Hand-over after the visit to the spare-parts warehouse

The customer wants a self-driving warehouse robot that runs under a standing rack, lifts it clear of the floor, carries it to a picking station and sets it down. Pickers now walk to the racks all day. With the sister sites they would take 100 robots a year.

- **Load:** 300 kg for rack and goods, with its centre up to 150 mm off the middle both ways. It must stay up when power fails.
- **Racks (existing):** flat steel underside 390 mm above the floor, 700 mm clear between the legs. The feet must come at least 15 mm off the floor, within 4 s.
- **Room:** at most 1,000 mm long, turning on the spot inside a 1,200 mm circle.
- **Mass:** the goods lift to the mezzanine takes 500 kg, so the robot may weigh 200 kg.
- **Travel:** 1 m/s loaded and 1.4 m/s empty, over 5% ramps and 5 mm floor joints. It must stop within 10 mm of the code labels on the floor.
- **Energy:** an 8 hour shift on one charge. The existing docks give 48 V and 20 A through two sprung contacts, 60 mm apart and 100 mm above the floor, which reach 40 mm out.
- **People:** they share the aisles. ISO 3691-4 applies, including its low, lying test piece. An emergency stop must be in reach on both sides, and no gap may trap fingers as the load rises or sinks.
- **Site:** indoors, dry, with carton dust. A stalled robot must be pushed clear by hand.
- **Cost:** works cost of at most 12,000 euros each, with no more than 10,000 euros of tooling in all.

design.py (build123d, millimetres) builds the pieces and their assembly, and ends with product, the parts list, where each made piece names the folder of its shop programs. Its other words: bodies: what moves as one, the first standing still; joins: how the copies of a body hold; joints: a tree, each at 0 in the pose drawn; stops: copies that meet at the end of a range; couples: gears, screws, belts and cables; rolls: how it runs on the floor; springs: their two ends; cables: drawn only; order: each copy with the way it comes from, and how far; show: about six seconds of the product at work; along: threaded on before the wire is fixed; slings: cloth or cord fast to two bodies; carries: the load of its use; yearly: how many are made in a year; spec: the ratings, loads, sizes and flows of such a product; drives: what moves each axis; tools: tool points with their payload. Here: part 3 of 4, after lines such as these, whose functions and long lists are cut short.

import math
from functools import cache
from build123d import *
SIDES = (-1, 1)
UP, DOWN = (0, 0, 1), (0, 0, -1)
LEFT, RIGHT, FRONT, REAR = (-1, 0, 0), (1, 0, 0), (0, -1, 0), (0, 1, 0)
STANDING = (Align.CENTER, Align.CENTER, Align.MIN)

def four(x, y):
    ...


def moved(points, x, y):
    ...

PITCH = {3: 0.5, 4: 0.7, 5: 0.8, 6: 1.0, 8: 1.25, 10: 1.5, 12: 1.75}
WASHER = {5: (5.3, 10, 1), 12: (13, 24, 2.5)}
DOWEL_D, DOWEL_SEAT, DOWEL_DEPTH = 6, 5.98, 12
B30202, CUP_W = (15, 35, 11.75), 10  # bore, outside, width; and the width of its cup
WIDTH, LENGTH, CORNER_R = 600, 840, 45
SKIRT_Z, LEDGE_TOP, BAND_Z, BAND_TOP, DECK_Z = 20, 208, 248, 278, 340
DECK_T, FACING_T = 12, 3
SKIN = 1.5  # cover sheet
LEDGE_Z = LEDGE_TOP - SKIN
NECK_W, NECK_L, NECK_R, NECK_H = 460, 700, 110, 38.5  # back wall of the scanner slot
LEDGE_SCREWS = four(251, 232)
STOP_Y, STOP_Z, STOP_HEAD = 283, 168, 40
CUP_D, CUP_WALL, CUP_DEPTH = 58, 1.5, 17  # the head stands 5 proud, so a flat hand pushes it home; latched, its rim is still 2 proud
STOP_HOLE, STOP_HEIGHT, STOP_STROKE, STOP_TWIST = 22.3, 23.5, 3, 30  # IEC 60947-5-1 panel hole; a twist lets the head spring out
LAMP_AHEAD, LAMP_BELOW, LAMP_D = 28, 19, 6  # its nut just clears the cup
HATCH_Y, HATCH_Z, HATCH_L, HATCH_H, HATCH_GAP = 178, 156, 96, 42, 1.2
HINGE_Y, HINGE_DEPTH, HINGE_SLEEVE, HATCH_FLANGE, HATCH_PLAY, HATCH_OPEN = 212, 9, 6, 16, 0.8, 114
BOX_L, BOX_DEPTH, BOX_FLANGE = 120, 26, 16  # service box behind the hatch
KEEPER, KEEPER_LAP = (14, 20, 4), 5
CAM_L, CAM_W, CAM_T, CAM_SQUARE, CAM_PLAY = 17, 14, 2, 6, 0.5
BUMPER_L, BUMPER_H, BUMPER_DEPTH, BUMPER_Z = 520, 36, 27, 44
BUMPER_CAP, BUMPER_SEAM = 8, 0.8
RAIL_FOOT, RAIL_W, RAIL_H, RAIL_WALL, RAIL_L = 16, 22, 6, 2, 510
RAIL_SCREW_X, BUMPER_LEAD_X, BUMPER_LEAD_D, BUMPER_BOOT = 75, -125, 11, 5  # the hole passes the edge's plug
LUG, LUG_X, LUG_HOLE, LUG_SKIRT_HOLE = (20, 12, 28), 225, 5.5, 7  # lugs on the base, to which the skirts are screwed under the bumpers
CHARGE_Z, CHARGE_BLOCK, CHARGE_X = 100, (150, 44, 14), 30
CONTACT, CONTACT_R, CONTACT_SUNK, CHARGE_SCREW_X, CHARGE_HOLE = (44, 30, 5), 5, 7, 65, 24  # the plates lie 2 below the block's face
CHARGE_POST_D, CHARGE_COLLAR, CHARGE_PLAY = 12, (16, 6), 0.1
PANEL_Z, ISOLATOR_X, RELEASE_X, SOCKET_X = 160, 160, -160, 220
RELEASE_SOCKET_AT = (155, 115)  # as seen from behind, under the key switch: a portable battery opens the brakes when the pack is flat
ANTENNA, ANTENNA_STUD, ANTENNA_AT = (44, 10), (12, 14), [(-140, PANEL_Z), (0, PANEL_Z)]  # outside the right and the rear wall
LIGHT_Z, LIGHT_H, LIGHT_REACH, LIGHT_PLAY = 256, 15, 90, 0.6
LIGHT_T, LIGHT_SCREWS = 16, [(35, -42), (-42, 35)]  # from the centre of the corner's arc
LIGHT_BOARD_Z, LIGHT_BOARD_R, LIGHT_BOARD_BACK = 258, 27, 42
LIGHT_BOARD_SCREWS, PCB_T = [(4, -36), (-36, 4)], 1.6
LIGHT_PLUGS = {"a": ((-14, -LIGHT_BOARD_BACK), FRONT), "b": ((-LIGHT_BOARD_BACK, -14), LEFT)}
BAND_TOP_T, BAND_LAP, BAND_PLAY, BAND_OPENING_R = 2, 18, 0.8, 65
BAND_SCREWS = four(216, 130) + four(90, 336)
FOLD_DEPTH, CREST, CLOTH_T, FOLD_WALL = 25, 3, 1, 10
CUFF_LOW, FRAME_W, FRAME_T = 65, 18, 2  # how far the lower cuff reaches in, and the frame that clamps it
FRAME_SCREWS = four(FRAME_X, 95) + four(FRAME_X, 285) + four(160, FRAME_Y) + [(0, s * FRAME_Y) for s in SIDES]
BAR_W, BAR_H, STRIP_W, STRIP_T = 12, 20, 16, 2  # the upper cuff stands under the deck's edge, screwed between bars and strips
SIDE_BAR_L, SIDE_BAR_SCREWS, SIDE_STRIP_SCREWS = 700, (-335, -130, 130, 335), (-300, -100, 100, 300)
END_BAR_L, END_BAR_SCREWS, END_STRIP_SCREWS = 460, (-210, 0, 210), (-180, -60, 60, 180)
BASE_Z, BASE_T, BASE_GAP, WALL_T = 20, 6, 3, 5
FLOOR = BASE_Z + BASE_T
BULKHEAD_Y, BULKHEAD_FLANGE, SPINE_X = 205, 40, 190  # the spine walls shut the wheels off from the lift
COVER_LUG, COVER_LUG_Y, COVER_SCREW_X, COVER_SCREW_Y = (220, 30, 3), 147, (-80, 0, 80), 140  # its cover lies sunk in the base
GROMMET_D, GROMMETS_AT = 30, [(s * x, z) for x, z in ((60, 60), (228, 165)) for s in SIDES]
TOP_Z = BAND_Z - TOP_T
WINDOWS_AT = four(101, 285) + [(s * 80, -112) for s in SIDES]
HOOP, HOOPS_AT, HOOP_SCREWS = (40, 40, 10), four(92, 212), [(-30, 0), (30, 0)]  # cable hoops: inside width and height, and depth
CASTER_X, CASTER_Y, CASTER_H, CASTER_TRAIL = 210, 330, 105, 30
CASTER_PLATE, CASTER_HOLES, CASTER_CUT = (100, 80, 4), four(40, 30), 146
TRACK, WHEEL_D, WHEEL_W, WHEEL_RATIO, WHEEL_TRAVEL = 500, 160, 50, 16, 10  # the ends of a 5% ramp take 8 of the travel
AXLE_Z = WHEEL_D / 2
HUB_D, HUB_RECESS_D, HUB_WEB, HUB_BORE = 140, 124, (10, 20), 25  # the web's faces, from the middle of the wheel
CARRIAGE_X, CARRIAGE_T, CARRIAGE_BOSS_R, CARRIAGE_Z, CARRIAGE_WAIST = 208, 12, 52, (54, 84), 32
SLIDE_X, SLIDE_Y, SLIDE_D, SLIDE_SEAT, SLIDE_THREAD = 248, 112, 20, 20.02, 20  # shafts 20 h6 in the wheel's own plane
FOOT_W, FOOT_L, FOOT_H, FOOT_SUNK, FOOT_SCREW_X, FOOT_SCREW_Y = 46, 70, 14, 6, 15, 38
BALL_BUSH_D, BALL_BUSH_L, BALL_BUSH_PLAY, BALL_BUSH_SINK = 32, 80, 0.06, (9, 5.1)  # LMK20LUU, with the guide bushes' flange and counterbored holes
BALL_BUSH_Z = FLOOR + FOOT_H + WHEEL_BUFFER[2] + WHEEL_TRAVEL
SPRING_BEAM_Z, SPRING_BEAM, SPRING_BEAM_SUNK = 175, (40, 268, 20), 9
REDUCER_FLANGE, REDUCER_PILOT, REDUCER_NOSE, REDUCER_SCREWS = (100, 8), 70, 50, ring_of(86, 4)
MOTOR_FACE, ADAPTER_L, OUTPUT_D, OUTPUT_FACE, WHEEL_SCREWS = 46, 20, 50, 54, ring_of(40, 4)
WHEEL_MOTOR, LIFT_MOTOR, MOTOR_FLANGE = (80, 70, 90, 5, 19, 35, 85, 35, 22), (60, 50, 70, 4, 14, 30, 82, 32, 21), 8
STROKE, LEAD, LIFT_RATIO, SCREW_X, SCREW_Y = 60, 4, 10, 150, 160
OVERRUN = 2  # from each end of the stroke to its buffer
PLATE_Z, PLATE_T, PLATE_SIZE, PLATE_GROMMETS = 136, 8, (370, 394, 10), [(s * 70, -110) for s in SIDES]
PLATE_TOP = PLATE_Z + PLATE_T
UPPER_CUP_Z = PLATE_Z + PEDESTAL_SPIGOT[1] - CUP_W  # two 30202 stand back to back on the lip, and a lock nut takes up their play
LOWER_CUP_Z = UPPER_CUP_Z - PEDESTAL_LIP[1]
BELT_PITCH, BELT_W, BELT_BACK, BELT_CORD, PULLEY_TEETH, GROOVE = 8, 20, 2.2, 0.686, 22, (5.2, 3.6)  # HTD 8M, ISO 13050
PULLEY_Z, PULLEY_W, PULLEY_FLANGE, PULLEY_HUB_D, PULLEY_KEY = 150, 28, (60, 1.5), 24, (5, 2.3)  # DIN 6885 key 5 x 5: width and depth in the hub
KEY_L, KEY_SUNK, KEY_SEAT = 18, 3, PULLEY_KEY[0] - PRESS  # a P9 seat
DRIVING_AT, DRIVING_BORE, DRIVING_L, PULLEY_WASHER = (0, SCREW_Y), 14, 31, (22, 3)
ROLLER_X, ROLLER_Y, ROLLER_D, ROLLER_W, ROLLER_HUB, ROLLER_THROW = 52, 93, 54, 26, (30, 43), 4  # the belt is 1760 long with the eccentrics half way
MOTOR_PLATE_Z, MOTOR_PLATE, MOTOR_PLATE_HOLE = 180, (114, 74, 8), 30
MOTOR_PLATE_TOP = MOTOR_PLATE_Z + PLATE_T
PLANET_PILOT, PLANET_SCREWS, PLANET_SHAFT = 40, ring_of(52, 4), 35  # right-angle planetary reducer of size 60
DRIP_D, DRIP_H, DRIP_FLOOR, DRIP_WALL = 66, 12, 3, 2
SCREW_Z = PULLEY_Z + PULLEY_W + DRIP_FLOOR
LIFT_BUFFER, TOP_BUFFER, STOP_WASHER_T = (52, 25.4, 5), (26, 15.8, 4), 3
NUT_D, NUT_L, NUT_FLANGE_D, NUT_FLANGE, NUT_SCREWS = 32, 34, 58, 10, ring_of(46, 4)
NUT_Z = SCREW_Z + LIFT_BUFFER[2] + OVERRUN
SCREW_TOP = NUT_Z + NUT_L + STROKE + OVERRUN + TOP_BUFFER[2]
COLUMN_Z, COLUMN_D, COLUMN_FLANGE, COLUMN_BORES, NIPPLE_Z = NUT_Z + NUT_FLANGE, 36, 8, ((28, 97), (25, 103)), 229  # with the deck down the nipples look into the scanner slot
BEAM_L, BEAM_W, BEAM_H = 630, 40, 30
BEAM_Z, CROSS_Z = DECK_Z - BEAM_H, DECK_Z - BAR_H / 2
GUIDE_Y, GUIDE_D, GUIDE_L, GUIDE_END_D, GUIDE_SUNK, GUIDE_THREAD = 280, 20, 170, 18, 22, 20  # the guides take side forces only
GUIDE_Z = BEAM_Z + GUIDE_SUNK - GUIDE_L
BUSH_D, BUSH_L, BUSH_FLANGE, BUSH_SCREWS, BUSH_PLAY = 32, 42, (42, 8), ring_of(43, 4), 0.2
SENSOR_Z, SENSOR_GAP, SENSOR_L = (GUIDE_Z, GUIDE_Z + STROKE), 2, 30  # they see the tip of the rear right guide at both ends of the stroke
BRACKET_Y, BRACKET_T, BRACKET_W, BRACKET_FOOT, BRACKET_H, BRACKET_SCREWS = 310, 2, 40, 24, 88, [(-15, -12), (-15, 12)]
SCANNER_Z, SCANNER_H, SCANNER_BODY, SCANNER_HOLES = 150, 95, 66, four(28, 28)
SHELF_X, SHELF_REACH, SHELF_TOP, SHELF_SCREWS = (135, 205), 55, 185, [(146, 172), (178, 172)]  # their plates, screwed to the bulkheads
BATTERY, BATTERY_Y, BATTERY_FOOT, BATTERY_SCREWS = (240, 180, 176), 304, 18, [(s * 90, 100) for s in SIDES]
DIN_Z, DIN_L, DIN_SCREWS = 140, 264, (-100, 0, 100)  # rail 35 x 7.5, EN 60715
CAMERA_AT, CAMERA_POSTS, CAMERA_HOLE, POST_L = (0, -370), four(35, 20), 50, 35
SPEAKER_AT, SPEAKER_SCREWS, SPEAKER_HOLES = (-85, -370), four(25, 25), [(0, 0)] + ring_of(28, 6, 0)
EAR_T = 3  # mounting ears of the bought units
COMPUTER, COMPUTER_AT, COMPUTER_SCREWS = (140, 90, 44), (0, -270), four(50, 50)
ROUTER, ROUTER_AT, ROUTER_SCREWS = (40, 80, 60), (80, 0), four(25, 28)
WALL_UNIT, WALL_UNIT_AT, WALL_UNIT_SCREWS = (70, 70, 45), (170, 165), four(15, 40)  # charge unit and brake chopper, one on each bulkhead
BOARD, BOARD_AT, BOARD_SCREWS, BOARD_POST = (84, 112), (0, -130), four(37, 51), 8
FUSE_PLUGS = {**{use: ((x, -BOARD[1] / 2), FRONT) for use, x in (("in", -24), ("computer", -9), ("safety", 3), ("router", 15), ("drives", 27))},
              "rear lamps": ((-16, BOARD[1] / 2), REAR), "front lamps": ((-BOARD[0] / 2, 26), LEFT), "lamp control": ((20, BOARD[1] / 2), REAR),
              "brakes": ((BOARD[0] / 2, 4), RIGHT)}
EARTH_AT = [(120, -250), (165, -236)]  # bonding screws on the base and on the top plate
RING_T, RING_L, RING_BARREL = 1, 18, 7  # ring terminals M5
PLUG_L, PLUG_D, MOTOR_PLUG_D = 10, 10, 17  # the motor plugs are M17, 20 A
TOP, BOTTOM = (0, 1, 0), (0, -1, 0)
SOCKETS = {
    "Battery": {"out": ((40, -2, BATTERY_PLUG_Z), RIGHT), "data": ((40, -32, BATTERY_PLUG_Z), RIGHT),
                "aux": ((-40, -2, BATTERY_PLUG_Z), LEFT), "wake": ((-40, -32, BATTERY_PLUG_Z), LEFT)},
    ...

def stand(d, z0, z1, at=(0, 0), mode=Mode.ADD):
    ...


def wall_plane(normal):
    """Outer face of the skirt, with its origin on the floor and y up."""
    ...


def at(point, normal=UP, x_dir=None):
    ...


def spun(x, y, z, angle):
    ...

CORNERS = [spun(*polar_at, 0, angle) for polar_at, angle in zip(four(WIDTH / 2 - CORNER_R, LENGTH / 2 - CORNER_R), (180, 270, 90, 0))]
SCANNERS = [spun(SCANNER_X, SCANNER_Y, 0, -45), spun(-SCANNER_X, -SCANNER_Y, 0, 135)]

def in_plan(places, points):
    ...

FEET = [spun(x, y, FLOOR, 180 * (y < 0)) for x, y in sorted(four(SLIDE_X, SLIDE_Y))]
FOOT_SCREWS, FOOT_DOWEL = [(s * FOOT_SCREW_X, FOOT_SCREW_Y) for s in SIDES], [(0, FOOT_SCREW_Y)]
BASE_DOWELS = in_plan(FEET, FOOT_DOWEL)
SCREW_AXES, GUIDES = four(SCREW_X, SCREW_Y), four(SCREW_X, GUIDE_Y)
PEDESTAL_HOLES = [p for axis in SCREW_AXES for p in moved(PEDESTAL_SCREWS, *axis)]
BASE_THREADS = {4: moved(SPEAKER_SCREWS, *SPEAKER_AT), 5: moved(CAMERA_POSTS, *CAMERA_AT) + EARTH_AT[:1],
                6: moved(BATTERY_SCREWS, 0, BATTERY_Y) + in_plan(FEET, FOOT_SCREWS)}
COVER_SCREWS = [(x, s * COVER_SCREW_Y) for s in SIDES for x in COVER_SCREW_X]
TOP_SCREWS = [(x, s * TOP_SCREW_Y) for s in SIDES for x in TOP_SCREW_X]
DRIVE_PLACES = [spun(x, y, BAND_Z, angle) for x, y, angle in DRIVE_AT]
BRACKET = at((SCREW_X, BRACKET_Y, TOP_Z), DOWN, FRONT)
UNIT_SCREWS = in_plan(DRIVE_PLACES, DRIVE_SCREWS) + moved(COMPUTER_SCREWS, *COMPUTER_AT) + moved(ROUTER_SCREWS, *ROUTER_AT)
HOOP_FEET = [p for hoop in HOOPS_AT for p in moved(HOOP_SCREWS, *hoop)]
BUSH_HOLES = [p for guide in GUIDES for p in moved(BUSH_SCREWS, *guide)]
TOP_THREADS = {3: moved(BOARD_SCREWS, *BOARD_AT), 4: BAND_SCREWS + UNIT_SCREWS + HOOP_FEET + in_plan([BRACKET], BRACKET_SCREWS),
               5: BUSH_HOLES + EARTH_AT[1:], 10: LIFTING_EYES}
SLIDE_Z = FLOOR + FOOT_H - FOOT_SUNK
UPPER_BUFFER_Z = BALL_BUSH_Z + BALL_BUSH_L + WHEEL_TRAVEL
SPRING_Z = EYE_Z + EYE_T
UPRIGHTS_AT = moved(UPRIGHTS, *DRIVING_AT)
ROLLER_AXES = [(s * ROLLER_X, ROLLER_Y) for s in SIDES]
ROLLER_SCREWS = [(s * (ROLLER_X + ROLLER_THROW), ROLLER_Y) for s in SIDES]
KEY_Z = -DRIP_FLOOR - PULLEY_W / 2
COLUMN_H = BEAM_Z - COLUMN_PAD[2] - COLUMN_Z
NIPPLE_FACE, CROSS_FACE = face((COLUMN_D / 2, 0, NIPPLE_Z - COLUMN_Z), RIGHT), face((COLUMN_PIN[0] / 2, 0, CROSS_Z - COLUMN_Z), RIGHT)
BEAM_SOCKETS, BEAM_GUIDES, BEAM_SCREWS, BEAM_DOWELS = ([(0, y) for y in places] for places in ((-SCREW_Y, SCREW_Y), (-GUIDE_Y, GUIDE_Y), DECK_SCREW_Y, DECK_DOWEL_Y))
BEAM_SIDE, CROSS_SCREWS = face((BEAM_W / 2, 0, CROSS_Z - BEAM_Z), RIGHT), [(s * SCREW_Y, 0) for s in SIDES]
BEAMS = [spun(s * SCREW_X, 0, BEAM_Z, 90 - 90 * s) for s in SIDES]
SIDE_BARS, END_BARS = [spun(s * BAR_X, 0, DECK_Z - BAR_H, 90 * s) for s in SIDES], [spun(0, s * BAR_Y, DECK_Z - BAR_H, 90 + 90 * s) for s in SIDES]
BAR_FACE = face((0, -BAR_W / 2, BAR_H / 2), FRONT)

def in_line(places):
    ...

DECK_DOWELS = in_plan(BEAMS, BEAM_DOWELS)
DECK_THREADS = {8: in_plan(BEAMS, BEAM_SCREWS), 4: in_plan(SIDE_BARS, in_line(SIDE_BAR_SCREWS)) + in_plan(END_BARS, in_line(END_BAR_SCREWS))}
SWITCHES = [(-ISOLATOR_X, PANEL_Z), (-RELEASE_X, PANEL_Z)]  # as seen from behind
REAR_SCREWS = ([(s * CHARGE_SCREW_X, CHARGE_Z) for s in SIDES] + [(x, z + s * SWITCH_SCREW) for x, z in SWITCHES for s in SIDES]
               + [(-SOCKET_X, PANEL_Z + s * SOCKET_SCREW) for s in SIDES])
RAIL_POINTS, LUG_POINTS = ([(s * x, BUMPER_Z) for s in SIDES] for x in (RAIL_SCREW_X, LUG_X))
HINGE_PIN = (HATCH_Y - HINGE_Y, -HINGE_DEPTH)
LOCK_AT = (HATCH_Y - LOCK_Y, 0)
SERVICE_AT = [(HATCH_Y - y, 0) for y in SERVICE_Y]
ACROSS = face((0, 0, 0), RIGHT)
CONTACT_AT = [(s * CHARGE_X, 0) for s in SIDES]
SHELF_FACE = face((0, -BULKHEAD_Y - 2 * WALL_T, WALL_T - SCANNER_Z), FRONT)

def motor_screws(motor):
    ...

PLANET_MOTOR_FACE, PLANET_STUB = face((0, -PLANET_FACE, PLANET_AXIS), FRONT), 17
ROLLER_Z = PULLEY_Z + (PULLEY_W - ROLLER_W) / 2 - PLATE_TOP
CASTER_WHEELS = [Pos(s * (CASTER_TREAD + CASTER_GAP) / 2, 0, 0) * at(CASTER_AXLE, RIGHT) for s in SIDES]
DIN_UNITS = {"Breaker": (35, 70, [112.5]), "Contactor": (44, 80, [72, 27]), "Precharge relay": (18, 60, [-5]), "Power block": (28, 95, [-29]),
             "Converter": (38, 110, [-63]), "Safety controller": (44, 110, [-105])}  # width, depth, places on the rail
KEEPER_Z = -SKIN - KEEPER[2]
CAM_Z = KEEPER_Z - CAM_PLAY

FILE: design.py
@cache
def make_bumper():
    with BuildPart() as part:
        with BuildSketch(ACROSS) as section:
            Rectangle(BUMPER_H, BUMPER_DEPTH, align=(Align.CENTER, Align.MIN))
            fillet(section.vertices().group_by(Axis.Y)[-1], 10)
        extrude(amount=BUMPER_L / 2, both=True)
        fillet([e for e in part.edges() if abs(e.center().X) > BUMPER_L / 2 - 1 and e.center().Z > 1], 3)
        with BuildSketch(*[ACROSS.offset(s * (BUMPER_L / 2 - BUMPER_CAP)) for s in SIDES]):  # seams of the end caps
            add(section.sketch_local)
            offset(amount=-BUMPER_SEAM, mode=Mode.SUBTRACT)
        extrude(amount=BUMPER_SEAM / 2, both=True, mode=Mode.SUBTRACT)
        Box(RAIL_L + 1, RAIL_FOOT + 0.1, RAIL_H, align=STANDING, mode=Mode.SUBTRACT)
        with Locations((0, 0, RAIL_H - RAIL_WALL)):
            Box(RAIL_L + 1, RAIL_W + 0.1, RAIL_WALL + 0.1, align=STANDING, mode=Mode.SUBTRACT)
        stand(BUMPER_LEAD_D - 0.1, -BUMPER_BOOT, RAIL_H + 1, (BUMPER_LEAD_X, 0))  # moulded boot in the wall
        stand(PLUG_D, -BUMPER_BOOT - PLUG_L, -BUMPER_BOOT, (BUMPER_LEAD_X, 0))  # the harness is drawn out through the hole and plugged on here
    return part.part


# Where every copy stands

def on_level(points, z, normal=UP):
    return [at((x, y, z), normal) for x, y in points]


def within(places, points, z=0, flip=False):
    return [place * at((x, y, z), DOWN if flip else UP) for place in places for x, y in points]


def outward(x, y, z):
    """Left and right, z pointing away from the middle and y up."""
    return [at((s * x, y, z), (s, 0, 0), (0, s, 0)) for s in SIDES]


def on_axle(x):
    return [at((s * x, 0, AXLE_Z), (s, 0, 0)) for s in SIDES]


ORIGIN = [(0, 0)]
BULKHEADS = [spun(0, s * BULKHEAD_Y, FLOOR, 90 - 90 * s) for s in SIDES]
CASTERS = on_level(four(CASTER_X, CASTER_Y), CASTER_H)
SLIDES = in_plan(FEET, ORIGIN)
BALL_BUSHES = on_level(SLIDES, BALL_BUSH_Z)
WHEEL_MOTORS = [at((s * (CARRIAGE_X - MOTOR_FACE), 0, AXLE_Z), (-s, 0, 0), (0, 0, -s)) for s in SIDES]
LIFT_REDUCERS = on_level([DRIVING_AT], MOTOR_PLATE_TOP)
LIFT_MOTORS = [LIFT_REDUCERS[0] * PLANET_MOTOR_FACE.location]
TAPER_BEARINGS = [at((x, y, z), way) for x, y in SCREW_AXES for z, way in ((UPPER_CUP_Z, UP), (LOWER_CUP_Z, DOWN))]
COLUMNS = [spun(x, y, COLUMN_Z, 180 * (x < 0)) for x, y in SCREW_AXES]
ROLLERS = [spun(x, y, PLATE_TOP, 180 * (x < 0)) for x, y in ROLLER_AXES]
SIDE_STRIPS, END_STRIPS = ([bar * BAR_FACE.offset(CLOTH_T).location for bar in bars] for bars in (SIDE_BARS, END_BARS))
DIN = at((0, -BULKHEAD_Y - WALL_T - 7.5, DIN_Z), FRONT)
WALL_UNITS = [place * at((WALL_UNIT_AT[0], WALL_T, WALL_UNIT_AT[1] - FLOOR), REAR, LEFT) for place in BULKHEADS]
SIDE_WALLS, END_WALLS = [wall_plane(n).location for n in (LEFT, RIGHT)], [wall_plane(n).location for n in (FRONT, REAR)]
STOPS = [wall * Pos(s * e * STOP_Y, STOP_Z) for wall, s in zip(SIDE_WALLS, SIDES) for e in SIDES]
STOP_FLOOR = -SKIN - CUP_DEPTH
HATCH = [SIDE_WALLS[0] * Pos(-HATCH_Y, HATCH_Z)]
BACK = END_WALLS[1:]
ANTENNAS = [wall * Pos(*place) for wall, place in zip((SIDE_WALLS[1], BACK[0]), ANTENNA_AT)]
HALVES = [spun(0, 0, 0, angle) for angle in (0, 180)]
SHELVES = within(HALVES, ORIGIN, SCANNER_Z - WALL_T)
EARTH_POINTS = [spun(x, y, z, angle) for (x, y), z, angle in zip(EARTH_AT, (FLOOR, BAND_Z), (180, 135))]
CHARGE_TERMINALS = [BACK[0] * at((x, CHARGE_Z, -CHARGE_PLAY - CHARGE_COLLAR[1]), DOWN, TOP) for x, _ in CONTACT_AT]
HINGE_X = SKIN + HATCH_H / 2

AT = {
    "Base plate": on_level(ORIGIN, BASE_Z),
    "Front bulkhead": BULKHEADS[:1],
    "Rear bulkhead": BULKHEADS[1:],
    "Spine wall": outward(SPINE_X, 0, FLOOR),
    "Caster bridge": [spun(x, y, FLOOR, 180 * (y > 0)) for x, y in four(CASTER_X, CASTER_Y)],
    "Cover lug": [spun(0, s * COVER_LUG_Y, FLOOR, 90 - 90 * s) for s in SIDES],
    "Floor cover": on_level(ORIGIN, FLOOR - SKIN),
    "Floor screw": on_level(COVER_SCREWS, FLOOR - SKIN, DOWN),
    "Shell lug": [spun(x, y, FLOOR, 180 * (y > 0)) for x, y in four(LUG_X, LENGTH / 2 - SKIN)],
    "Grommet": [at((x, s * BULKHEAD_Y, z), (0, s, 0)) for s in SIDES for x, z in GROMMETS_AT],
    "Caster plate": CASTERS,
    "Caster fork": CASTERS,
    "Caster wheel": [caster * wheel for caster in CASTERS for wheel in CASTER_WHEELS],
    "Caster screw": within(CASTERS, CASTER_HOLES, -CASTER_PLATE[2], True),
    "Caster nut": within(CASTERS, CASTER_HOLES, WALL_T),
    "Carriage": [at((s * (CARRIAGE_X + CARRIAGE_T / 2) - CARRIAGE_T / 2, 0, AXLE_Z), RIGHT) for s in SIDES],
    "Carriage eye": [at((x, y, SPRING_Z), DOWN, RIGHT if x > 0 else LEFT) for x, y in SLIDES],
    "Ball bush": BALL_BUSHES,
    "Ball bush screw": within(BALL_BUSHES, BUSH_SCREWS, BALL_BUSH_SINK[1], True),
    "Slide shaft": on_level(SLIDES, SLIDE_Z),
    "Slide foot": FEET,

    "Slide screw": [at((x, y, z), way) for x, y in SLIDES for z, way in ((FLOOR + 0.24, DOWN), (SPRING_BEAM_Z + SPRING_BEAM[2] - 0.24, UP))],
    "Spring beam": on_level([(s * SLIDE_X, 0) for s in SIDES], SPRING_BEAM_Z),
    "Spring seat": on_level(SLIDES, SPRING_BEAM_Z, DOWN),
    "Wheel spring": on_level(SLIDES, SPRING_Z),
    "Wheel buffer": [at((x, y, z)) for x, y in SLIDES for z in (FLOOR + FOOT_H, UPPER_BUFFER_Z)],
    "Foot dowel": on_level(BASE_DOWELS, BASE_Z),
    "Foot screw": within(FEET, FOOT_SCREWS, FOOT_H),
    "Wheel reducer": on_axle(CARRIAGE_X),
    "Wheel axle": on_axle(CARRIAGE_X),
    "Wheel reducer input": WHEEL_MOTORS,
    "Wheel reducer screw": within(on_axle(CARRIAGE_X + CARRIAGE_T), REDUCER_SCREWS),
    "Wheel stator": WHEEL_MOTORS,
    "Wheel rotor": WHEEL_MOTORS,
    "Wheel brake": WHEEL_MOTORS,
    "Wheel encoder": WHEEL_MOTORS,
    "Wheel motor screw": within(WHEEL_MOTORS, motor_screws(WHEEL_MOTOR), MOTOR_FLANGE),
    "Wheel hub": on_axle(TRACK / 2),
    "Tyre": on_axle(TRACK / 2),
    "Wheel screw": within(on_axle(TRACK / 2), WHEEL_SCREWS, HUB_WEB[1]),
    "Lift plate": on_level(ORIGIN, PLATE_Z),
    "Plate grommet": on_level(PLATE_GROMMETS, PLATE_Z),
    "Pedestal": on_level(SCREW_AXES, FLOOR),
    "Pedestal screw": on_level(PEDESTAL_HOLES, PLATE_TOP),
    "Base screw": on_level(PEDESTAL_HOLES, BASE_Z + 0.15, DOWN),
    "Bearing cup": TAPER_BEARINGS,
    "Bearing cone": TAPER_BEARINGS,
    "Bearing washer": on_level(SCREW_AXES, LOWER_CUP_Z - B30202[2], DOWN),
    "Bearing nut": on_level(SCREW_AXES, LOWER_CUP_Z - B30202[2] - WASHER[12][2], DOWN),
    "Lift screw": on_level(SCREW_AXES, SCREW_Z),
    "Key": [at((x + B30202[0] / 2 - KEY_SUNK, y, SCREW_Z + KEY_Z), RIGHT, UP) for x, y in SCREW_AXES],
    "Screw pulley": on_level(SCREW_AXES, PULLEY_Z),
    "Drip cup": on_level(SCREW_AXES, SCREW_Z - DRIP_FLOOR),
    "Belt": on_level(ORIGIN, PULLEY_Z + (PULLEY_W - BELT_W) / 2),
    "Roller hub": ROLLERS,
    "Roller": within(ROLLERS, ORIGIN, ROLLER_Z),
    "Roller screw": on_level(ROLLER_SCREWS, PLATE_TOP + ROLLER_HUB[1]),
    "Upright": on_level(UPRIGHTS_AT, PLATE_TOP),
    "Motor plate": on_level([DRIVING_AT], MOTOR_PLATE_Z),
    "Tie screw": on_level(UPRIGHTS_AT, MOTOR_PLATE_TOP),
    "Plate nut": on_level(UPRIGHTS_AT + ROLLER_SCREWS, PLATE_Z, DOWN),
    "Lift reducer": LIFT_REDUCERS,
    "Lift output": LIFT_REDUCERS,
    "Lift reducer input": LIFT_MOTORS,
    "Lift reducer screw": on_level(moved(PLANET_SCREWS, *DRIVING_AT), MOTOR_PLATE_Z + 0.15, DOWN),
    "Driving pulley": on_level([DRIVING_AT], PULLEY_Z),
    "Pulley washer": on_level([DRIVING_AT], PULLEY_Z, DOWN),
    "Pulley screw": on_level([DRIVING_AT], PULLEY_Z - PULLEY_WASHER[1], DOWN),
    "Lift stator": LIFT_MOTORS,
    "Lift rotor": LIFT_MOTORS,
    "Lift brake": LIFT_MOTORS,
    "Lift encoder": LIFT_MOTORS,
    "Lift motor screw": within(LIFT_MOTORS, motor_screws(LIFT_MOTOR), MOTOR_FLANGE),
    "Lift buffer": on_level(SCREW_AXES, SCREW_Z),
    "Lift nut": on_level(SCREW_AXES, NUT_Z),
    "Top buffer": on_level(SCREW_AXES, SCREW_TOP, DOWN),
    "Stop washer": on_level(SCREW_AXES, SCREW_TOP),
    "Stop screw": on_level(SCREW_AXES, SCREW_TOP + STOP_WASHER_T),
    "Column": COLUMNS,
    "Grease nipple": [column * NIPPLE_FACE.location for column in COLUMNS],
    "Nut screw": within(COLUMNS, NUT_SCREWS, COLUMN_FLANGE),
    "Column pad": within(COLUMNS, ORIGIN, COLUMN_H),
    "Sensor bracket": [BRACKET],
    "Bracket screw": within([BRACKET], BRACKET_SCREWS, BRACKET_T),
    "Limit sensor": [at((SCREW_X, GUIDE_Y + GUIDE_D / 2 + SENSOR_GAP, z), FRONT) for z in SENSOR_Z],
    "Sensor nut": [at((SCREW_X, y, z), way) for y, way in ((BRACKET_Y, FRONT), (BRACKET_Y + BRACKET_T, REAR)) for z in SENSOR_Z],
    "Deck beam": BEAMS,
    "Cross screw": within([beam * BEAM_SIDE.location for beam in BEAMS], CROSS_SCREWS),
    "Guide shaft": within(BEAMS, BEAM_GUIDES, GUIDE_Z - BEAM_Z),
    "Guide screw": within(BEAMS, BEAM_GUIDES, BEAM_H - 0.24),
    "Guide bush": on_level(GUIDES, BAND_Z),
    "Bush screw": on_level(BUSH_HOLES, BAND_Z + BUSH_FLANGE[1]),
    "Deck": on_level(ORIGIN, DECK_Z),
    "Deck dowel": on_level(DECK_DOWELS, DECK_Z - DOWEL_DEPTH),
    "Deck screw": on_level(DECK_THREADS[8], BEAM_Z, DOWN),
    "Facing": on_level(ORIGIN, DECK_Z + DECK_T),
    "Bellows": on_level(ORIGIN, BAND_TOP),
    "Bellows frame": on_level(ORIGIN, BAND_TOP + CLOTH_T),
    "Frame screw": on_level(FRAME_SCREWS, BAND_TOP + CLOTH_T + FRAME_T),
    "Side bar": SIDE_BARS,
    "End bar": END_BARS,
    "Bar screw": on_level(DECK_THREADS[4], DECK_Z - BAR_H + 0.12, DOWN),
    "Side strip": SIDE_STRIPS,
    "End strip": END_STRIPS,
    "Strip screw": within(SIDE_STRIPS, in_line(SIDE_STRIP_SCREWS), STRIP_T) + within(END_STRIPS, in_line(END_STRIP_SCREWS), STRIP_T),
    "Top plate": on_level(ORIGIN, TOP_Z),
    "Top washer": on_level(TOP_SCREWS, BAND_Z),
    "Top screw": on_level(TOP_SCREWS, BAND_Z + WASHER[5][2]),
    "Edge trim": on_level(WINDOWS_AT, TOP_Z),
    "Cable hoop": on_level(HOOPS_AT, BAND_Z),
    "Hoop screw": on_level(HOOP_FEET, BAND_Z + EAR_T),
    "Battery": on_level([(0, BATTERY_Y)], FLOOR),
    "Battery screw": on_level(moved(BATTERY_SCREWS, 0, BATTERY_Y), FLOOR + EAR_T),
    "DIN rail": [DIN],
    "DIN screw": within([DIN], in_line(DIN_SCREWS), -6.5),
    **{unit: within([DIN], in_line(places)) for unit, (_, _, places) in DIN_UNITS.items()},
    "Brake chopper": WALL_UNITS[:1],
    "Charge unit": WALL_UNITS[1:],
    "Wall screw": within(WALL_UNITS, WALL_UNIT_SCREWS, EAR_T),
    "Servo drive": DRIVE_PLACES,
    "Computer": on_level([COMPUTER_AT], BAND_Z),
    "Router": on_level([ROUTER_AT], BAND_Z),
    "Unit screw": on_level(UNIT_SCREWS, BAND_Z + EAR_T),
    "Fuse board": on_level([BOARD_AT], BAND_Z + BOARD_POST),
    "Board spacer": on_level(TOP_THREADS[3], BAND_Z),
    "Fuse board screw": on_level(TOP_THREADS[3], BAND_Z + BOARD_POST + PCB_T),
    "Antenna": ANTENNAS,
    "Antenna nut": within(ANTENNAS, ORIGIN, -SKIN, True),
    "Earth terminal": EARTH_POINTS,
    "Earth screw": within(EARTH_POINTS, ORIGIN, RING_T),
    "Camera": on_level([CAMERA_AT], FLOOR + POST_L),
    "Camera post": on_level(moved(CAMERA_POSTS, *CAMERA_AT), FLOOR),
    "Camera screw": on_level(moved(CAMERA_POSTS, *CAMERA_AT), FLOOR + POST_L + EAR_T),
    "Speaker": on_level([SPEAKER_AT], FLOOR),
    "Speaker screw": on_level(BASE_THREADS[4], FLOOR + EAR_T),
    "Scanner": within(SCANNERS, ORIGIN, SCANNER_Z),
    "Scanner plate": SHELVES,
    "Scanner screw": within(SCANNERS, SCANNER_HOLES, SCANNER_Z - WALL_T, True),
    "Shelf screw": within([shelf * SHELF_FACE.location for shelf in SHELVES], SHELF_SCREWS),
    "Front skirt": [Location()],
    "Rear skirt": [Location()],
    "Ledge": within(HALVES, ORIGIN, LEDGE_Z),
    "Neck": within(HALVES, ORIGIN, LEDGE_TOP),
    "Grease plug": [place for y in (-SCREW_Y, SCREW_Y) for place in outward(NECK_W / 2, y, NIPPLE_Z)],
    "Ledge screw": on_level(LEDGE_SCREWS, LEDGE_TOP),
    "Cup wall": within(STOPS, ORIGIN, STOP_FLOOR),
    "Cup floor": within(STOPS, ORIGIN, STOP_FLOOR - SKIN),
    "Stop barrel": within(STOPS, ORIGIN, STOP_FLOOR),
    "Stop head": within(STOPS, ORIGIN, STOP_FLOOR),
    "Stop contacts": within(STOPS, ORIGIN, STOP_FLOOR),
    "Stop lamp": [Pos(0, -LAMP_AHEAD, -LAMP_BELOW) * stop for stop in STOPS],
    "Lamp nut": [Pos(0, -LAMP_AHEAD, -LAMP_BELOW) * stop * at((0, 0, -SKIN), DOWN) for stop in STOPS],
    "Service box": HATCH,
    "Keeper": within(HATCH, [((HATCH_L + KEEPER[0]) / 2 - KEEPER_LAP, 0)], KEEPER_Z),
    "Hatch": HATCH,
    "Hinge sleeve": [HATCH[0] * at((HINGE_PIN[0], -HATCH_H / 2, HINGE_PIN[1]), TOP)],
    "Hinge screw": [HATCH[0] * at((HINGE_PIN[0], -HINGE_X, HINGE_PIN[1]), BOTTOM)],
    "Hinge nut": [HATCH[0] * at((HINGE_PIN[0], HINGE_X, HINGE_PIN[1]), TOP)],
    "Lock body": within(HATCH, [LOCK_AT]),
    "Lock plug": within(HATCH, [LOCK_AT]),
    "Lock nut": within(HATCH, [LOCK_AT], -SKIN, True),
    "Lock cam": within(HATCH, [LOCK_AT], CAM_Z - CAM_T),
    "Cam screw": within(HATCH, [LOCK_AT], CAM_Z - CAM_T, True),
    "Power button": within(HATCH, SERVICE_AT[:1], -BOX_DEPTH),
    "Service socket": within(HATCH, SERVICE_AT[1:], -BOX_DEPTH),
    "Service nut": [place * Rot(0, 0, 90) for place in within(HATCH, SERVICE_AT, -BOX_DEPTH - SKIN, True)],
    "Clinch nut": within(END_WALLS, RAIL_POINTS, -SKIN, True) + within(BACK, REAR_SCREWS, -SKIN, True),
    "Bumper rail": within(END_WALLS, [(0, BUMPER_Z)]),
    "Rail screw": within(END_WALLS, RAIL_POINTS, RAIL_WALL),
    "Lug screw": within(END_WALLS, LUG_POINTS, RAIL_WALL),
    "Bumper": within(END_WALLS, [(0, BUMPER_Z)]),
    "Charge block": within(BACK, [(0, CHARGE_Z)]),
    "Charge plate": within(BACK, moved(CONTACT_AT, 0, CHARGE_Z), CHARGE_BLOCK[2] - CONTACT_SUNK),
    "Charge stud": within(BACK, moved(CONTACT_AT, 0, CHARGE_Z), CHARGE_BLOCK[2] - CONTACT_SUNK + CONTACT[2] - 0.15),
    "Charge post": within(BACK, moved(CONTACT_AT, 0, CHARGE_Z), -CHARGE_PLAY),
    "Charge terminal": CHARGE_TERMINALS,
    "Terminal nut": within(CHARGE_TERMINALS, ORIGIN, RING_T),
    "Charge block screw": within(BACK, REAR_SCREWS[:2], CHARGE_BLOCK[2]),
    "Isolator": within(BACK, SWITCHES[:1]),
    "Isolator knob": within(BACK, SWITCHES[:1]),
    "Brake release": within(BACK, SWITCHES[1:]),
    "Release lock": within(BACK, SWITCHES[1:]),
    "Release socket": within(BACK, [RELEASE_SOCKET_AT]),
    "Release nut": within(BACK, [RELEASE_SOCKET_AT], -SKIN, True),
    "Charge socket": within(BACK, [(-SOCKET_X, PANEL_Z)]),
    "Panel screw": within(BACK, REAR_SCREWS[2:], EAR_T),
    "Band floor": on_level(ORIGIN, BAND_Z),
    "Band rim": [Location()],
    "Band screw": on_level(BAND_SCREWS, BAND_Z + SKIN),
    "Band standoff": on_level(FRAME_SCREWS, BAND_Z),
    "Band top": on_level(ORIGIN, BAND_TOP - BAND_TOP_T),
    "Diffuser": within(CORNERS, ORIGIN, LIGHT_Z),
    "Diffuser standoff": within(CORNERS, LIGHT_SCREWS, BAND_Z),
    "Diffuser screw": within(CORNERS, LIGHT_SCREWS, LIGHT_Z + LIGHT_H),
    "Light board": within(CORNERS, ORIGIN, LIGHT_BOARD_Z),
    "Light standoff": within(CORNERS, LIGHT_BOARD_SCREWS, BAND_Z),
    "Light screw": within(CORNERS, LIGHT_BOARD_SCREWS, LIGHT_BOARD_Z + PCB_T),
}


# The product

S235, S355, DC01, C45, FREE_CUTTING = "mild steel S235", "structural steel S355", "steel DC01", "steel C45", "free-cutting steel 11SMnPb30"
AL6061, AL6063, RUBBER = "aluminium 6061-T6", "aluminium 6063-T6", "rubber NBR"
BLUE, GREY, BLACK, ZINC, BLACKENED, ALUMINIUM = "#5c9be0 paint", "dark grey paint", "black paint", "zinc steel", "blackened steel", "aluminium"
RED, TREAD, BLACK_PLASTIC, PALE_PLASTIC = "#b5322a plastic", "#b8742a plastic", "black plastic", "light grey plastic"
CASTER = "twin-wheel swivel castor, two wheels 75 x 23, offset 30, polyurethane on steel cores, 300 kg"
WHEEL = "drive wheel 160 x 50, polyurethane 92 Shore A vulcanised on an iron hub, 450 kg"
WHEEL_SERVO = "servo motor, flange 80, 48 V 500 W 1.6 N m 3000 rpm, with 24 V brake and two-output safety encoder"
LIFT_SERVO = "servo motor, flange 60, 48 V 400 W 1.27 N m 3000 rpm, with 24 V brake and multi-turn absolute encoder"
WHEEL_REDUCER, LIFT_REDUCER = "wheel-hub planetary reducer 16:1, size 64, 350 kg wheel load, sealed", "right-angle planetary reducer 10:1, size 60, sealed"
TAPER_BEARING, ROLLER = "tapered roller bearing 30202", "eccentric belt tension roller 54 x 26 with sealed bearing"
STOP_BUTTON, CAM_LOCK = "emergency stop switch, 40 mm latching head, twist to release", "cam lock 12 mm with detent"
ISOLATOR, RELEASE = "battery isolator switch 48 V 100 A with auxiliary pole", "key switch 24 V 10 A, spring return to off, one NO and two NC, two diode inputs"
PAYLOAD_KG = 300


def made(folder, material, finish, **more):
    return {"folder": folder, "material": material, "finish": finish, **more}


def standard(name):
    return {"bought": name}


def unit(name, grams, finish, **more):
    return {"bought": name, "grams": grams, "finish": finish, **more}


def bores(d, plane, points, depth, pitch=None):
    end = lambda x, y, z: list(plane.from_local_coords((x, y, z)))
    return [{"male": False, "d": d, "pitch": pitch or PITCH[d], "from": end(x, y, 0), "to": end(x, y, -depth)} for x, y in points]


def stud(d, z0, z1, pitch=None):
    return [{"male": True, "d": d, "pitch": pitch or PITCH[d], "from": [0, 0, z0], "to": [0, 0, z1]}]


RING = unit("insulated ring terminal M5, crimped", 3, "tin", material="copper")


def every(*pieces):
    return [f"{piece}-{k + 1}" for piece in pieces for k in range(len(AT[piece]))]


def share(k, of, *pieces):
    """The copies that belong to the k-th of several like units."""
    return [name for piece in pieces for name in every(piece)[k * len(AT[piece]) // of:(k + 1) * len(AT[piece]) // of]]


def pairs(first, second, how):
    a, b = every(first), every(second)
    return [[name, b[k * len(b) // len(a)], how] for k, name in enumerate(a)]


def where(name):
    piece, _, number = name.rpartition("-")
    return AT[piece][int(number) - 1]


def spot(name, point=(0, 0, 0)):
    return [round(v, 2) for v in (where(name) * Pos(*point)).position]


def heading(name, way=UP):
    return [round(v, 4) for v in (Location((0, 0, 0), where(name).orientation) * Pos(*way)).position]


HANDS, ENDS, QUARTERS = ("left", "right"), ("front", "rear"), ("front left", "front right", "rear left", "rear right")
SKIRTS = every("Front skirt", "Rear skirt")
BUTTONS = ("front left", "rear left", "front right", "rear right")
TWINS = [(corner, f"{corner} {wheel}") for corner in QUARTERS for wheel in ("caster", "caster twin")]
BODIES = {
    "frame": ["Base plate-1"],
    **{f"{hand} carriage": share(k, 2, "Carriage", "Carriage eye", "Ball bush", "Ball bush screw", "Wheel reducer", "Wheel reducer screw", "Wheel stator", "Wheel brake",
                                 "Wheel encoder", "Wheel motor screw") for k, hand in enumerate(HANDS)},
    **{f"{hand} wheel": share(k, 2, "Wheel axle", "Wheel hub", "Tyre", "Wheel screw") for k, hand in enumerate(HANDS)},
    **{f"{hand} rotor": share(k, 2, "Wheel rotor", "Wheel reducer input") for k, hand in enumerate(HANDS)},
    **{f"{corner} fork": share(k, 4, "Caster fork") for k, corner in enumerate(QUARTERS)},
    **{wheel: [f"Caster wheel-{k}"] for k, (_, wheel) in enumerate(TWINS, 1)},
    "deck": every("Lift nut", "Column", "Grease nipple", "Nut screw", "Column pad", "Deck beam", "Cross screw", "Guide shaft", "Guide screw", "Deck", "Deck dowel",
                  "Deck screw", "Facing", "Side bar", "End bar", "Bar screw", "Side strip", "End strip", "Strip screw"),
    **{f"{corner} screw": share(k, 4, "Lift screw", "Key", "Screw pulley", "Drip cup", "Lift buffer", "Top buffer", "Stop washer", "Stop screw", "Bearing cone",
                                "Bearing washer", "Bearing nut") for k, corner in enumerate(QUARTERS)},
    **{f"{hand} roller": share(k, 2, "Roller") for k, hand in enumerate(HANDS)},
    "driving pulley": every("Lift output", "Driving pulley", "Pulley washer", "Pulley screw"),
    "lift rotor": every("Lift rotor", "Lift reducer input"),
    "hatch": every("Hatch", "Lock body", "Lock nut"),
    "lock": every("Lock plug", "Lock cam", "Cam screw"),
    "isolator": every("Isolator knob"),
    "brake release": every("Release lock"),
    **{f"{corner} stop": share(k, 4, "Stop head") for k, corner in enumerate(BUTTONS)},
}


def joint(name, kind, on, copy, axis=None, moves=None, point=(0, 0, 0), **more):
    return {"name": name, "type": kind, "on": on, "moves": moves or name, "at": spot(copy, point), "axis": axis or heading(copy), **more}


JOINTS = [
    *[j for k, hand in enumerate(HANDS, 1) for j in (
        joint(f"{hand} carriage", "slide", "frame", f"Ball bush-{2 * k}", range=[-WHEEL_TRAVEL, WHEEL_TRAVEL]),
        joint(f"{hand} wheel", "hinge", f"{hand} carriage", f"Tyre-{k}", RIGHT),
        joint(f"{hand} rotor", "hinge", f"{hand} carriage", f"Wheel rotor-{k}"))],
    *[joint(f"{corner} fork", "hinge", "frame", f"Caster fork-{k}") for k, corner in enumerate(QUARTERS, 1)],
    *[joint(wheel, "hinge", f"{corner} fork", f"Caster wheel-{k}") for k, (corner, wheel) in enumerate(TWINS, 1)],
    joint("lift", "slide", "frame", "Deck-1", moves="deck", range=[-OVERRUN, STROKE + OVERRUN]),
    *[joint(f"{corner} screw", "hinge", "frame", f"Lift screw-{k}") for k, corner in enumerate(QUARTERS, 1)],
    *[joint(f"{hand} roller", "hinge", "frame", f"Roller-{k}") for k, hand in enumerate(HANDS, 1)],
    joint("driving pulley", "hinge", "frame", "Driving pulley-1"),
    joint("lift rotor", "hinge", "frame", "Lift rotor-1"),
    # Only the lock's cam holds the hatch; open, it swings freely on its upright pin
    joint("hatch", "hinge", "frame", "Hinge screw-1", range=[0, HATCH_OPEN], after={"lock": 90}, holds_by=["Lock cam-1", "Keeper-1"]),
    joint("lock", "hinge", "hatch", "Lock plug-1", range=[0, 90], holds_by=["Lock plug-1", "Lock body-1"]),
    joint("isolator", "hinge", "frame", "Isolator knob-1", range=[0, 90], holds_by=["Isolator knob-1", "Isolator-1"]),
    # The key switch springs back to off when the key is let go
    joint("brake release", "hinge", "frame", "Release lock-1", range=[0, 45], holds_by="hand"),
    *[joint(f"{corner} stop", "turn-slide", "frame", f"Stop head-{k}", range={"slide": [-STOP_STROKE, 0], "turn": [-STOP_TWIST, 0]},
            holds_by=[f"Stop head-{k}", f"Stop barrel-{k}"]) for k, corner in enumerate(BUTTONS, 1)],
]

COUPLES = [
    *[{"follows": f"{hand} rotor", "drive": f"{hand} wheel", "ratio": -s * WHEEL_RATIO, "between": [f"Wheel reducer input-{k}", f"Wheel axle-{k}"], "unit": True}
      for k, hand, s in zip((1, 2), HANDS, SIDES)],
    *[{"follows": f"{corner} screw", "drive": "lift", "ratio": -360 / LEAD, "between": [f"Lift screw-{k}", f"Lift nut-{k}"]} for k, corner in enumerate(QUARTERS, 1)],
    {"follows": "driving pulley", "drive": "front left screw", "between": ["Driving pulley-1", "Screw pulley-1"], "belt": "Belt-1"},
    *[{"follows": f"{hand} roller", "drive": f"rear {hand} screw", "between": [f"Roller-{k}", f"Screw pulley-{k + 2}"], "belt": "Belt-1", "crossed": True}
      for k, hand in enumerate(HANDS, 1)],
    {"follows": "lift rotor", "drive": "driving pulley", "ratio": LIFT_RATIO, "between": ["Lift reducer input-1", "Lift output-1"], "unit": True},
]

# MIG welds on frame and carriages; TIG seams, ground flush, on shell and band; spot welds on the service box and the keeper
WALLS = every("Front bulkhead", "Rear bulkhead")
JOINS = [
    *[[name, "Base plate-1", "weld"] for name in WALLS + every("Spine wall", "Caster bridge", "Cover lug", "Shell lug")],
    *[[wall, cross_wall, "weld"] for wall in every("Spine wall") for cross_wall in WALLS],
    *[[name, WALLS[spot(name)[1] > 0], "weld"] for name in every("Caster bridge")], *pairs("Carriage eye", "Carriage", "weld"),
    *[[name, SKIRTS[k], "weld"] for k in range(2) for name in share(k, 2, "Ledge", "Cup wall")], *[[name, SKIRTS[0], "weld"] for name in every("Service box", "Keeper")],
    *pairs("Neck", "Ledge", "weld"), *pairs("Cup floor", "Cup wall", "weld"), *pairs("Band rim", "Band floor", "weld"),
    *pairs("Foot dowel", "Base plate", "press"), *pairs("Plate nut", "Lift plate", "press"),
    *pairs("Deck dowel", "Deck beam", "press"), *pairs("Guide shaft", "Deck beam", "press"),
    *pairs("Bearing cup", "Pedestal", "press"), *pairs("Bearing cone", "Lift screw", "press")[::2], *pairs("Key", "Lift screw", "press"),
    *[[name, SKIRTS[spot(name)[1] > 0], "press"] for name in every("Clinch nut")],
    *[[name, "Band floor-1", "press"] for name in every("Band standoff", "Diffuser standoff", "Light standoff")],
    *pairs("Wheel buffer", "Slide foot", "glue")[::2], *pairs("Wheel buffer", "Spring seat", "glue")[1::2],
    *pairs("Facing", "Deck", "glue"), *pairs("Lift buffer", "Drip cup", "glue"), *pairs("Top buffer", "Stop washer", "glue"),
    *[[name, WALLS[spot(name)[1] > 0], "snap"] for name in every("Grommet")], *pairs("Plate grommet", "Lift plate", "snap"), *pairs("Edge trim", "Top plate", "snap"),
    *[[name, every("Neck")[spot(name)[0] > 0], "snap"] for name in every("Grease plug")],
    *pairs("Bumper", "Bumper rail", "snap"), *[[name, "DIN rail-1", "snap"] for name in every(*DIN_UNITS)],
]


def put(names, way=UP, travel=400, **more):
    return {"put": names, "from": list(way), "travel": travel, **more}


def in_turn(names, way=UP, travel=400):
    return [put([name], way, travel) for name in names]


def along_own_axis(names, travel=60, sign=1):
    return [put([name], [sign * v for v in heading(name)], travel) for name in names]


def group(name, *steps):
    return {"group": name, "steps": list(steps)}


def wheel_unit(k):
    """Built on the bench, where a press closes the springs until the feet are screwed on, and slid in from the side."""
    hand, out, inward, own = HANDS[k], (SIDES[k], 0, 0), (-SIDES[k], 0, 0), lambda *pieces: share(k, 2, *pieces)
    screws, buffers = own("Slide screw"), own("Wheel buffer")
    return [
        group(f"{hand} carriage", {"put": own("Carriage")}, put(own("Carriage eye"), out), put(own("Ball bush"), DOWN), put(own("Ball bush screw"), DOWN)),
        group(f"{hand} wheel unit", {"put": own("Spring beam")}, put(own("Slide shaft"), DOWN), put(screws[1::2]), put(own("Spring seat"), DOWN), put(buffers[1::2], DOWN),
              put(own("Wheel spring"), DOWN), put([f"@{hand} carriage"], DOWN), put(buffers[::2], DOWN), put(own("Slide foot"), DOWN), put(screws[::2], DOWN),
              put(own("Wheel reducer", "Wheel axle", "Wheel reducer input"), inward), put(own("Wheel reducer screw"), out),
              put(own("Wheel stator", "Wheel rotor", "Wheel brake", "Wheel encoder"), inward), put(own("Wheel motor screw"), inward),
              put(own("Wheel hub", "Tyre"), out), put(own("Wheel screw"), out)),
        put([f"@{hand} wheel unit"], out),
    ]


def spindle(k):
    """The screw is pressed into the upper cone against a tube that stands in the pedestal; the lower bearing follows, and its cone slides on."""
    corner, own = QUARTERS[k], lambda *pieces: share(k, 4, *pieces)
    upper, lower = zip(own("Bearing cup"), own("Bearing cone"))
    return [
        group(f"{corner} screw", {"put": own("Lift screw")}, put(own("Drip cup"), DOWN), put(own("Key"), RIGHT), put(own("Screw pulley"), DOWN), put(own("Lift buffer"))),
        put(list(upper)), put([f"@{corner} screw"]), put(list(lower), DOWN),
    ]


# The four screws are keyed to their threads' start, so the nuts stand level when the belt goes on with all keys to the right
LIFT_STEPS = [
    {"put": every("Lift plate")}, put(every("Plate nut"), DOWN), put(every("Plate grommet"), UP, 30), put(every("Pedestal"), DOWN), put(every("Pedestal screw")),
    *[step for k in range(4) for step in spindle(k)], put(every("Bearing washer"), DOWN), put(every("Bearing nut"), DOWN),
    {"put": every("Belt"), "in_place": "wound"}, put(every("Upright")), *[put(share(k, 2, "Roller hub", "Roller")) for k in range(2)], put(every("Roller screw")),
    group("lift drive", {"put": every("Motor plate")}, put(every("Lift reducer", "Lift output", "Lift reducer input")), put(every("Lift reducer screw"), DOWN),
          *in_turn(every("Driving pulley", "Pulley washer", "Pulley screw"), DOWN)),
    put(["@lift drive"]), put(every("Tie screw")),
    put(every("Lift stator", "Lift rotor", "Lift brake", "Lift encoder"), FRONT), put(every("Lift motor screw"), FRONT),
    *[put([name], UP, 120, lead=LEAD, at=spot(name)) for name in every("Lift nut")],
    put(every("Top buffer")), put(every("Stop washer")), put(every("Stop screw")), put(every("Column")), put(every("Nut screw")), *along_own_axis(every("Grease nipple")),
]

TOP_STEPS = [
    {"put": every("Top plate")}, put(every("Sensor bracket"), DOWN), put(every("Bracket screw"), DOWN),
    put(every("Limit sensor"), REAR, 60), put(share(0, 2, "Sensor nut"), FRONT, 60), put(share(1, 2, "Sensor nut"), REAR, 60),
]


def deck_beam(k):
    hand, own = HANDS[k], lambda *pieces: share(k, 2, *pieces)
    return [group(f"{hand} beam", {"put": own("Deck beam")}, put(own("Guide shaft"), DOWN), put(own("Guide screw", "Deck dowel"))), put([f"@{hand} beam"], DOWN)]

DECK_STEPS = [
    {"put": every("Deck")}, *deck_beam(0), *deck_beam(1), put(every("Side bar", "End bar"), DOWN), put(every("Deck screw", "Bar screw"), DOWN), put(every("Facing")),
]

# The cam goes in through the service box's open end; later it is changed with the hatch swung open
HATCH_STEPS = [
    put(every("Power button", "Service socket"), LEFT, 60), put(every("Service nut"), RIGHT, 60),
    group("hatch", {"put": every("Hatch")}, put(every("Lock body", "Lock plug"), LEFT), put(every("Lock nut"), RIGHT), put(every("Hinge sleeve"))),
    put(["@hatch"], LEFT), put(every("Hinge screw"), DOWN), {"put": every("Hinge nut"), "path": [[0, 0, 12], [200, 0, 0]]},
    {"put": every("Lock cam"), "path": [[8, 0, 0], [0, -60, 0], [200, 0, 0]]}, put(every("Cam screw"), RIGHT, 200),
]

PANEL_STEPS = [
    put(every("Charge block", "Charge socket"), REAR), put(every("Isolator", "Isolator knob"), REAR), put(every("Brake release", "Release lock"), REAR),
    put(every("Charge block screw", "Panel screw"), REAR), put(every("Charge plate"), REAR), put(every("Charge stud"), REAR),
    *[put(every(piece), FRONT, 60) for piece in ("Charge post", "Charge terminal", "Terminal nut")], *along_own_axis(every("Antenna", "Release socket") + every("Antenna nut", "Release nut")),
]


def shell_half(k):
    """Goes on along the diagonal. Two ledge screws, which a short key reaches in the scanner slot, and two lug screws free it again."""
    end, s, own = ENDS[k], SIDES[k], lambda *pieces: share(k, 2, *pieces)
    out, inward, forth, back = (s, 0, 0), (-s, 0, 0), (0, s, 0), (0, -s, 0)
    return [
        group(f"{end} shell", {"put": [SKIRTS[k]]}, put(own("Cup wall"), inward, 60), put(own("Cup floor"), inward, 60),
              *([] if k else in_turn(every("Keeper", "Service box"), inward, 60)), put(own("Ledge")), put(own("Neck")),
              put([name for name in every("Clinch nut") if s * spot(name)[1] > 0], back, 60),
              *[put(share(2 * k + n, 4, "Stop barrel", "Stop head"), out, 60) for n in range(2)], put(own("Stop contacts"), inward, 60),
              put(own("Stop lamp"), out, 60), put(own("Lamp nut"), inward, 60), *(PANEL_STEPS if k else HATCH_STEPS),
              put(own("Bumper rail"), forth), put(own("Rail screw"), forth)),
        put([f"@{end} shell"], (s, s, 0), 900), put(own("Lug screw"), forth), put(own("Bumper"), forth),
    ]


# Screws without a lock nut have a nylon patch
ORDER = [
    {"put": every("Base plate")}, put(every("Spine wall")), put(WALLS), *[put(share(k, 2, "Caster bridge"), (0, SIDES[k], 0)) for k in range(2)],
    put(every("Shell lug", "Cover lug")), *along_own_axis(every("Grommet"), 30), *wheel_unit(0), *wheel_unit(1), put(every("Foot dowel", "Foot screw")),
    *[put(share(k, 4, "Caster plate", "Caster fork", "Caster wheel"), DOWN) for k in range(4)], put(every("Caster screw"), DOWN), put(every("Caster nut")),
    group("lift", *LIFT_STEPS), put(["@lift"]), put(every("Base screw"), DOWN),
    put(["Earth terminal-1"]), put(["Earth screw-1"]), put(every("DIN rail"), FRONT), put(every("DIN screw"), FRONT), *in_turn(every(*DIN_UNITS), FRONT),
    put(every("Speaker", "Camera post")), put(every("Camera")), put(every("Speaker screw", "Camera screw")),
    *[{"put": every(piece), "path": [[0, s * BULKHEAD_FLANGE, 0], [0, 0, 200]]} for piece, s in zip(("Brake chopper", "Charge unit"), SIDES)], *along_own_axis(every("Wall screw")),
    put(every("Battery"), REAR), put(every("Battery screw")),
    *[step for k, end in enumerate(ENDS) for step in (
        group(f"{end} scanner", {"put": share(k, 2, "Scanner plate")}, put(share(k, 2, "Scanner")), put(share(k, 2, "Scanner screw"), DOWN)),
        put([f"@{end} scanner"], (0, SIDES[k], 0)), put(share(k, 2, "Shelf screw"), (0, SIDES[k], 0)))],
    group("top plate", *TOP_STEPS), put(["@top plate"]), put(every("Top washer", "Edge trim")), put(every("Top screw")),
    put(every("Guide bush", "Servo drive", "Computer", "Router", "Board spacer", "Cable hoop") + ["Earth terminal-2"]), put(every("Fuse board")),
    put(every("Bush screw", "Unit screw", "Hoop screw", "Fuse board screw") + ["Earth screw-2"]),
    put(every("Floor cover"), DOWN), put(every("Floor screw"), DOWN), *shell_half(0), *shell_half(1), put(every("Ledge screw")), *along_own_axis(every("Grease plug")),
    group("band", {"put": every("Band floor")}, put(every("Band rim")), put(every("Band standoff", "Diffuser standoff", "Light standoff"), DOWN),
          *[put([name], heading(name, (1, 1, 0)), 80) for name in every("Diffuser")], put(every("Light board")), put(every("Diffuser screw", "Light screw"))),
    put(["@band"]), put(every("Band screw")), put(every("Band top")), put(every("Bellows")), put(every("Bellows frame")), put(every("Frame screw")),
    put(every("Column pad")), group("deck", *DECK_STEPS), put(["@deck"]),
    *along_own_axis(every("Cross screw"), 200), *along_own_axis(every("Side strip", "End strip", "Strip screw")),
]

# Rails, none of them shown
#   48 V, 30 A (60 A for seconds): battery with its 80 A fuse > isolator > 63 A breaker > two contactors in series > power block > three servo drives and the
#     brake chopper (20 A), all in flat twin 10 mm2. The first contactor closes dry, the precharge relay fills the drives through 22 ohm, then the second closes.
#   48 V, 6 A: the breaker's 10 A branch > converter
#   48 V, 20 A charge: dock plates or hand socket > charge unit > isolator > battery. Each inlet has its own 25 A fuse and two-pole contactor, and only one can close;
#     the plates are dead until the unit finds the dock's voltage on them, and the socket's pilot contact bars driving.
#   24 V, 10 A: converter > fuse board > computer 1.85 A (camera, speaker), safety controller 2.6 A (scanners, coils, stop lamps), router 1.1 A, lamps 1.1 A, and
#     1.1 A for the drives' logic, so CAN, odometry and lift height outlast any stop. The board's six fuses are resettable: none is ever changed, and one
#     that has tripped comes back when the isolator has been off for a minute.
#   24 V, 2.6 A for the brakes: fuse board > the auxiliary contacts of both contactors in series > the drives' brake supply inputs > their brake outputs > three brakes.
#     Either contactor alone lets all the brakes fall, whatever a drive does.
#   24 V, 3 A: the battery's own fused outlet, live on the pack's reserve > the isolator's auxiliary pole > key switch > both wheel brakes, through diodes at
#     their drives' brake terminals. Only while its key is held turned are the brakes open, and the stop loop with them, so that the robot can be pushed.
#     When the pack is flat, a portable 24 V battery on the socket under the key switch feeds it instead; diodes in the switch part the two supplies.
# Each servo drive (15 A, 48 A for 2 s) feeds its motor and 24 V brake through one screened cable of 4 x 2.5 + 2 x 0.5 mm2, which bears 20 A in the bundle,
# and reads its encoder through another; the lift's also reads both limit sensors.
# Each wheel's encoder has a second lead to the safety controller, which watches speed and direction and picks the scanners' fields by them.
# A scanner trip is a protective stop: the drives brake on a ramp that the controller watches, hold with the contactors closed, and go on 2 s after the field clears.
# Only the two-channel loop of stop buttons, a safety edge or a missed ramp drops the torque enable and both contactors, and so the brakes, until the button
# behind the hatch resets it; each coil's four-core cable brings its mirror contact back. The computer commands drives, charge unit and battery over CAN, and the
# lamps through the fuse board's two switches. One strap bonds the frame to the top plate; both poles of the 48 V are insulated from them.
# The runs are tied to each other and to the hoops, and leads to the shell's halves have 150 of slack; ties and slack aren't drawn
MAIN, FEED, MOTOR, ENCODER = (7, "#d9641e rubber"), (5, "red rubber"), (11, "#e08a1e rubber"), (5, "#2f8a4a rubber")
SAFETY, NET, BUS, SIGNAL, WIRE, COAX, EARTH = ((4, "yellow rubber"), (5, "#2a66b0 rubber"), (4, "#7a4aa0 rubber"), (4, "grey rubber"), (4, "black rubber"),
                                               (3, "grey rubber"), (4, "#8ab030 rubber"))
PLUS, MINUS = (1.5, "red rubber"), (1.5, "black rubber")  # single cores
BEND = 3.1  # radius of a bend, in diameters

# Where a lead ends: the back of its plug, the mouth of a board's socket, a ring terminal or a moulded tail
TERMINALS = {
    **{name: {use: (Vector(point) + PLUG_L * Vector(way), way) for use, (point, way) in sockets.items()} for name, sockets in SOCKETS.items()},
    **{name: {use: ((*point, PCB_T + 3.5), way) for use, (point, way) in sockets.items()} for name, sockets in (("Fuse board", FUSE_PLUGS), ("Light board", LIGHT_PLUGS))},
    **{name: {"tail": ((0, 0, -length), DOWN)} for name, length in (("Limit sensor", SENSOR_L), ("Charge socket", 35), ("Service socket", 22), ("Release socket", 22), ("Antenna", ANTENNA_STUD[1]))},
    **{name: {"barrel": ((RING_L, 0, RING_BARREL / 2), RIGHT)} for name in ("Charge terminal", "Earth terminal")},
    "Power button": {"start": ((0, 3, -22), DOWN), "reset": ((0, -3, -22), DOWN)},
    "Bumper": {"plug": ((BUMPER_LEAD_X, 0, -BUMPER_BOOT - PLUG_L), DOWN)},
    "Stop lamp": {"plus": ((0, -2.2, -16), DOWN), "minus": ((0, 2.2, -16), DOWN)},
}


def terminal(end):
    copy, use = end.split(": ")
    point, way = TERMINALS[copy.rpartition("-")[0]][use]
    return next((body for body, copies in BODIES.items() if copy in copies), "frame"), Vector(spot(copy, tuple(point))), Vector(heading(copy, way))


def cable(kind, start, end, lead_out, *way):
    """Leaves each terminal straight for the given length and is bent round the corners between; on a carriage its first bend is the slack."""
    (body, first, outward_way), (last_body, last, inward_way) = terminal(start), terminal(end)
    corners = [first, first + lead_out * outward_way, *map(Vector, way[:-1]), last + way[-1] * inward_way, last]
    through = [(first, outward_way)]
    for before, corner, after in zip(corners, corners[1:], corners[2:]):
        a, b = (corner - before).normalized(), (after - corner).normalized()
        reach = BEND * kind[0] * math.tan(math.radians(a.get_angle(b)) / 2)
        through += [(point, ahead) for point, ahead in ((corner - reach * a, a), (corner + reach * b, b)) if (point - through[-1][0]).length > 1]
    through = [entry for entry in through if (entry[0] - last).length > 1] + [(last, -inward_way)]
    bodies = [body] * 2 + ["frame"] * (len(through) - 3) + [last_body]
    return {"d": kind[0], "finish": kind[1], "through": [[on, [round(v, 2) for v in point], [round(v, 3) for v in ahead]] for on, (point, ahead) in zip(bodies, through)]}


CABLES = [
    # 48 V
    cable(MAIN, "Battery-1: out", "Isolator-1: in", 5, (149, 321, 205), 45),
    cable(MAIN, "Isolator-1: out", "Breaker-1: in", 24, (214, 351, 167), (223, 189, 167), (223, 189, 214), (223, -186, 214), (223, -186, 169), (223, -260, 169),
          (223, -260, 219), 24),
    cable(MAIN, "Breaker-1: out", "Contactor-1: bottom", 24, 24),
    cable(MAIN, "Contactor-1: top", "Contactor-2: top", 24, 24),
    cable(MAIN, "Contactor-2: bottom", "Power block-1: in", 24, 24),
    cable(FEED, "Contactor-1: tap", "Precharge relay-1: in", 17, 17),
    cable(FEED, "Precharge relay-1: out", "Power block-1: precharge", 31, 30),
    cable(MAIN, "Power block-1: left", "Servo drive-1: supply", 37, (-102, -260, 232), (-107, -260, 274), (-107, -134, 274), 59),
    cable(MAIN, "Power block-1: right", "Servo drive-2: supply", 37, (95, -280, 232), (99, -261, 256), (99, -103, 256), 19),
    cable(MAIN, "Power block-1: lift", "Servo drive-3: supply", 37, (100, -300, 232), (100, -300, 284), 33),
    cable(MAIN, "Power block-1: chopper", "Brake chopper-1: bus", 34, (-192, -240, 229), (-192, -297, 229), 32),
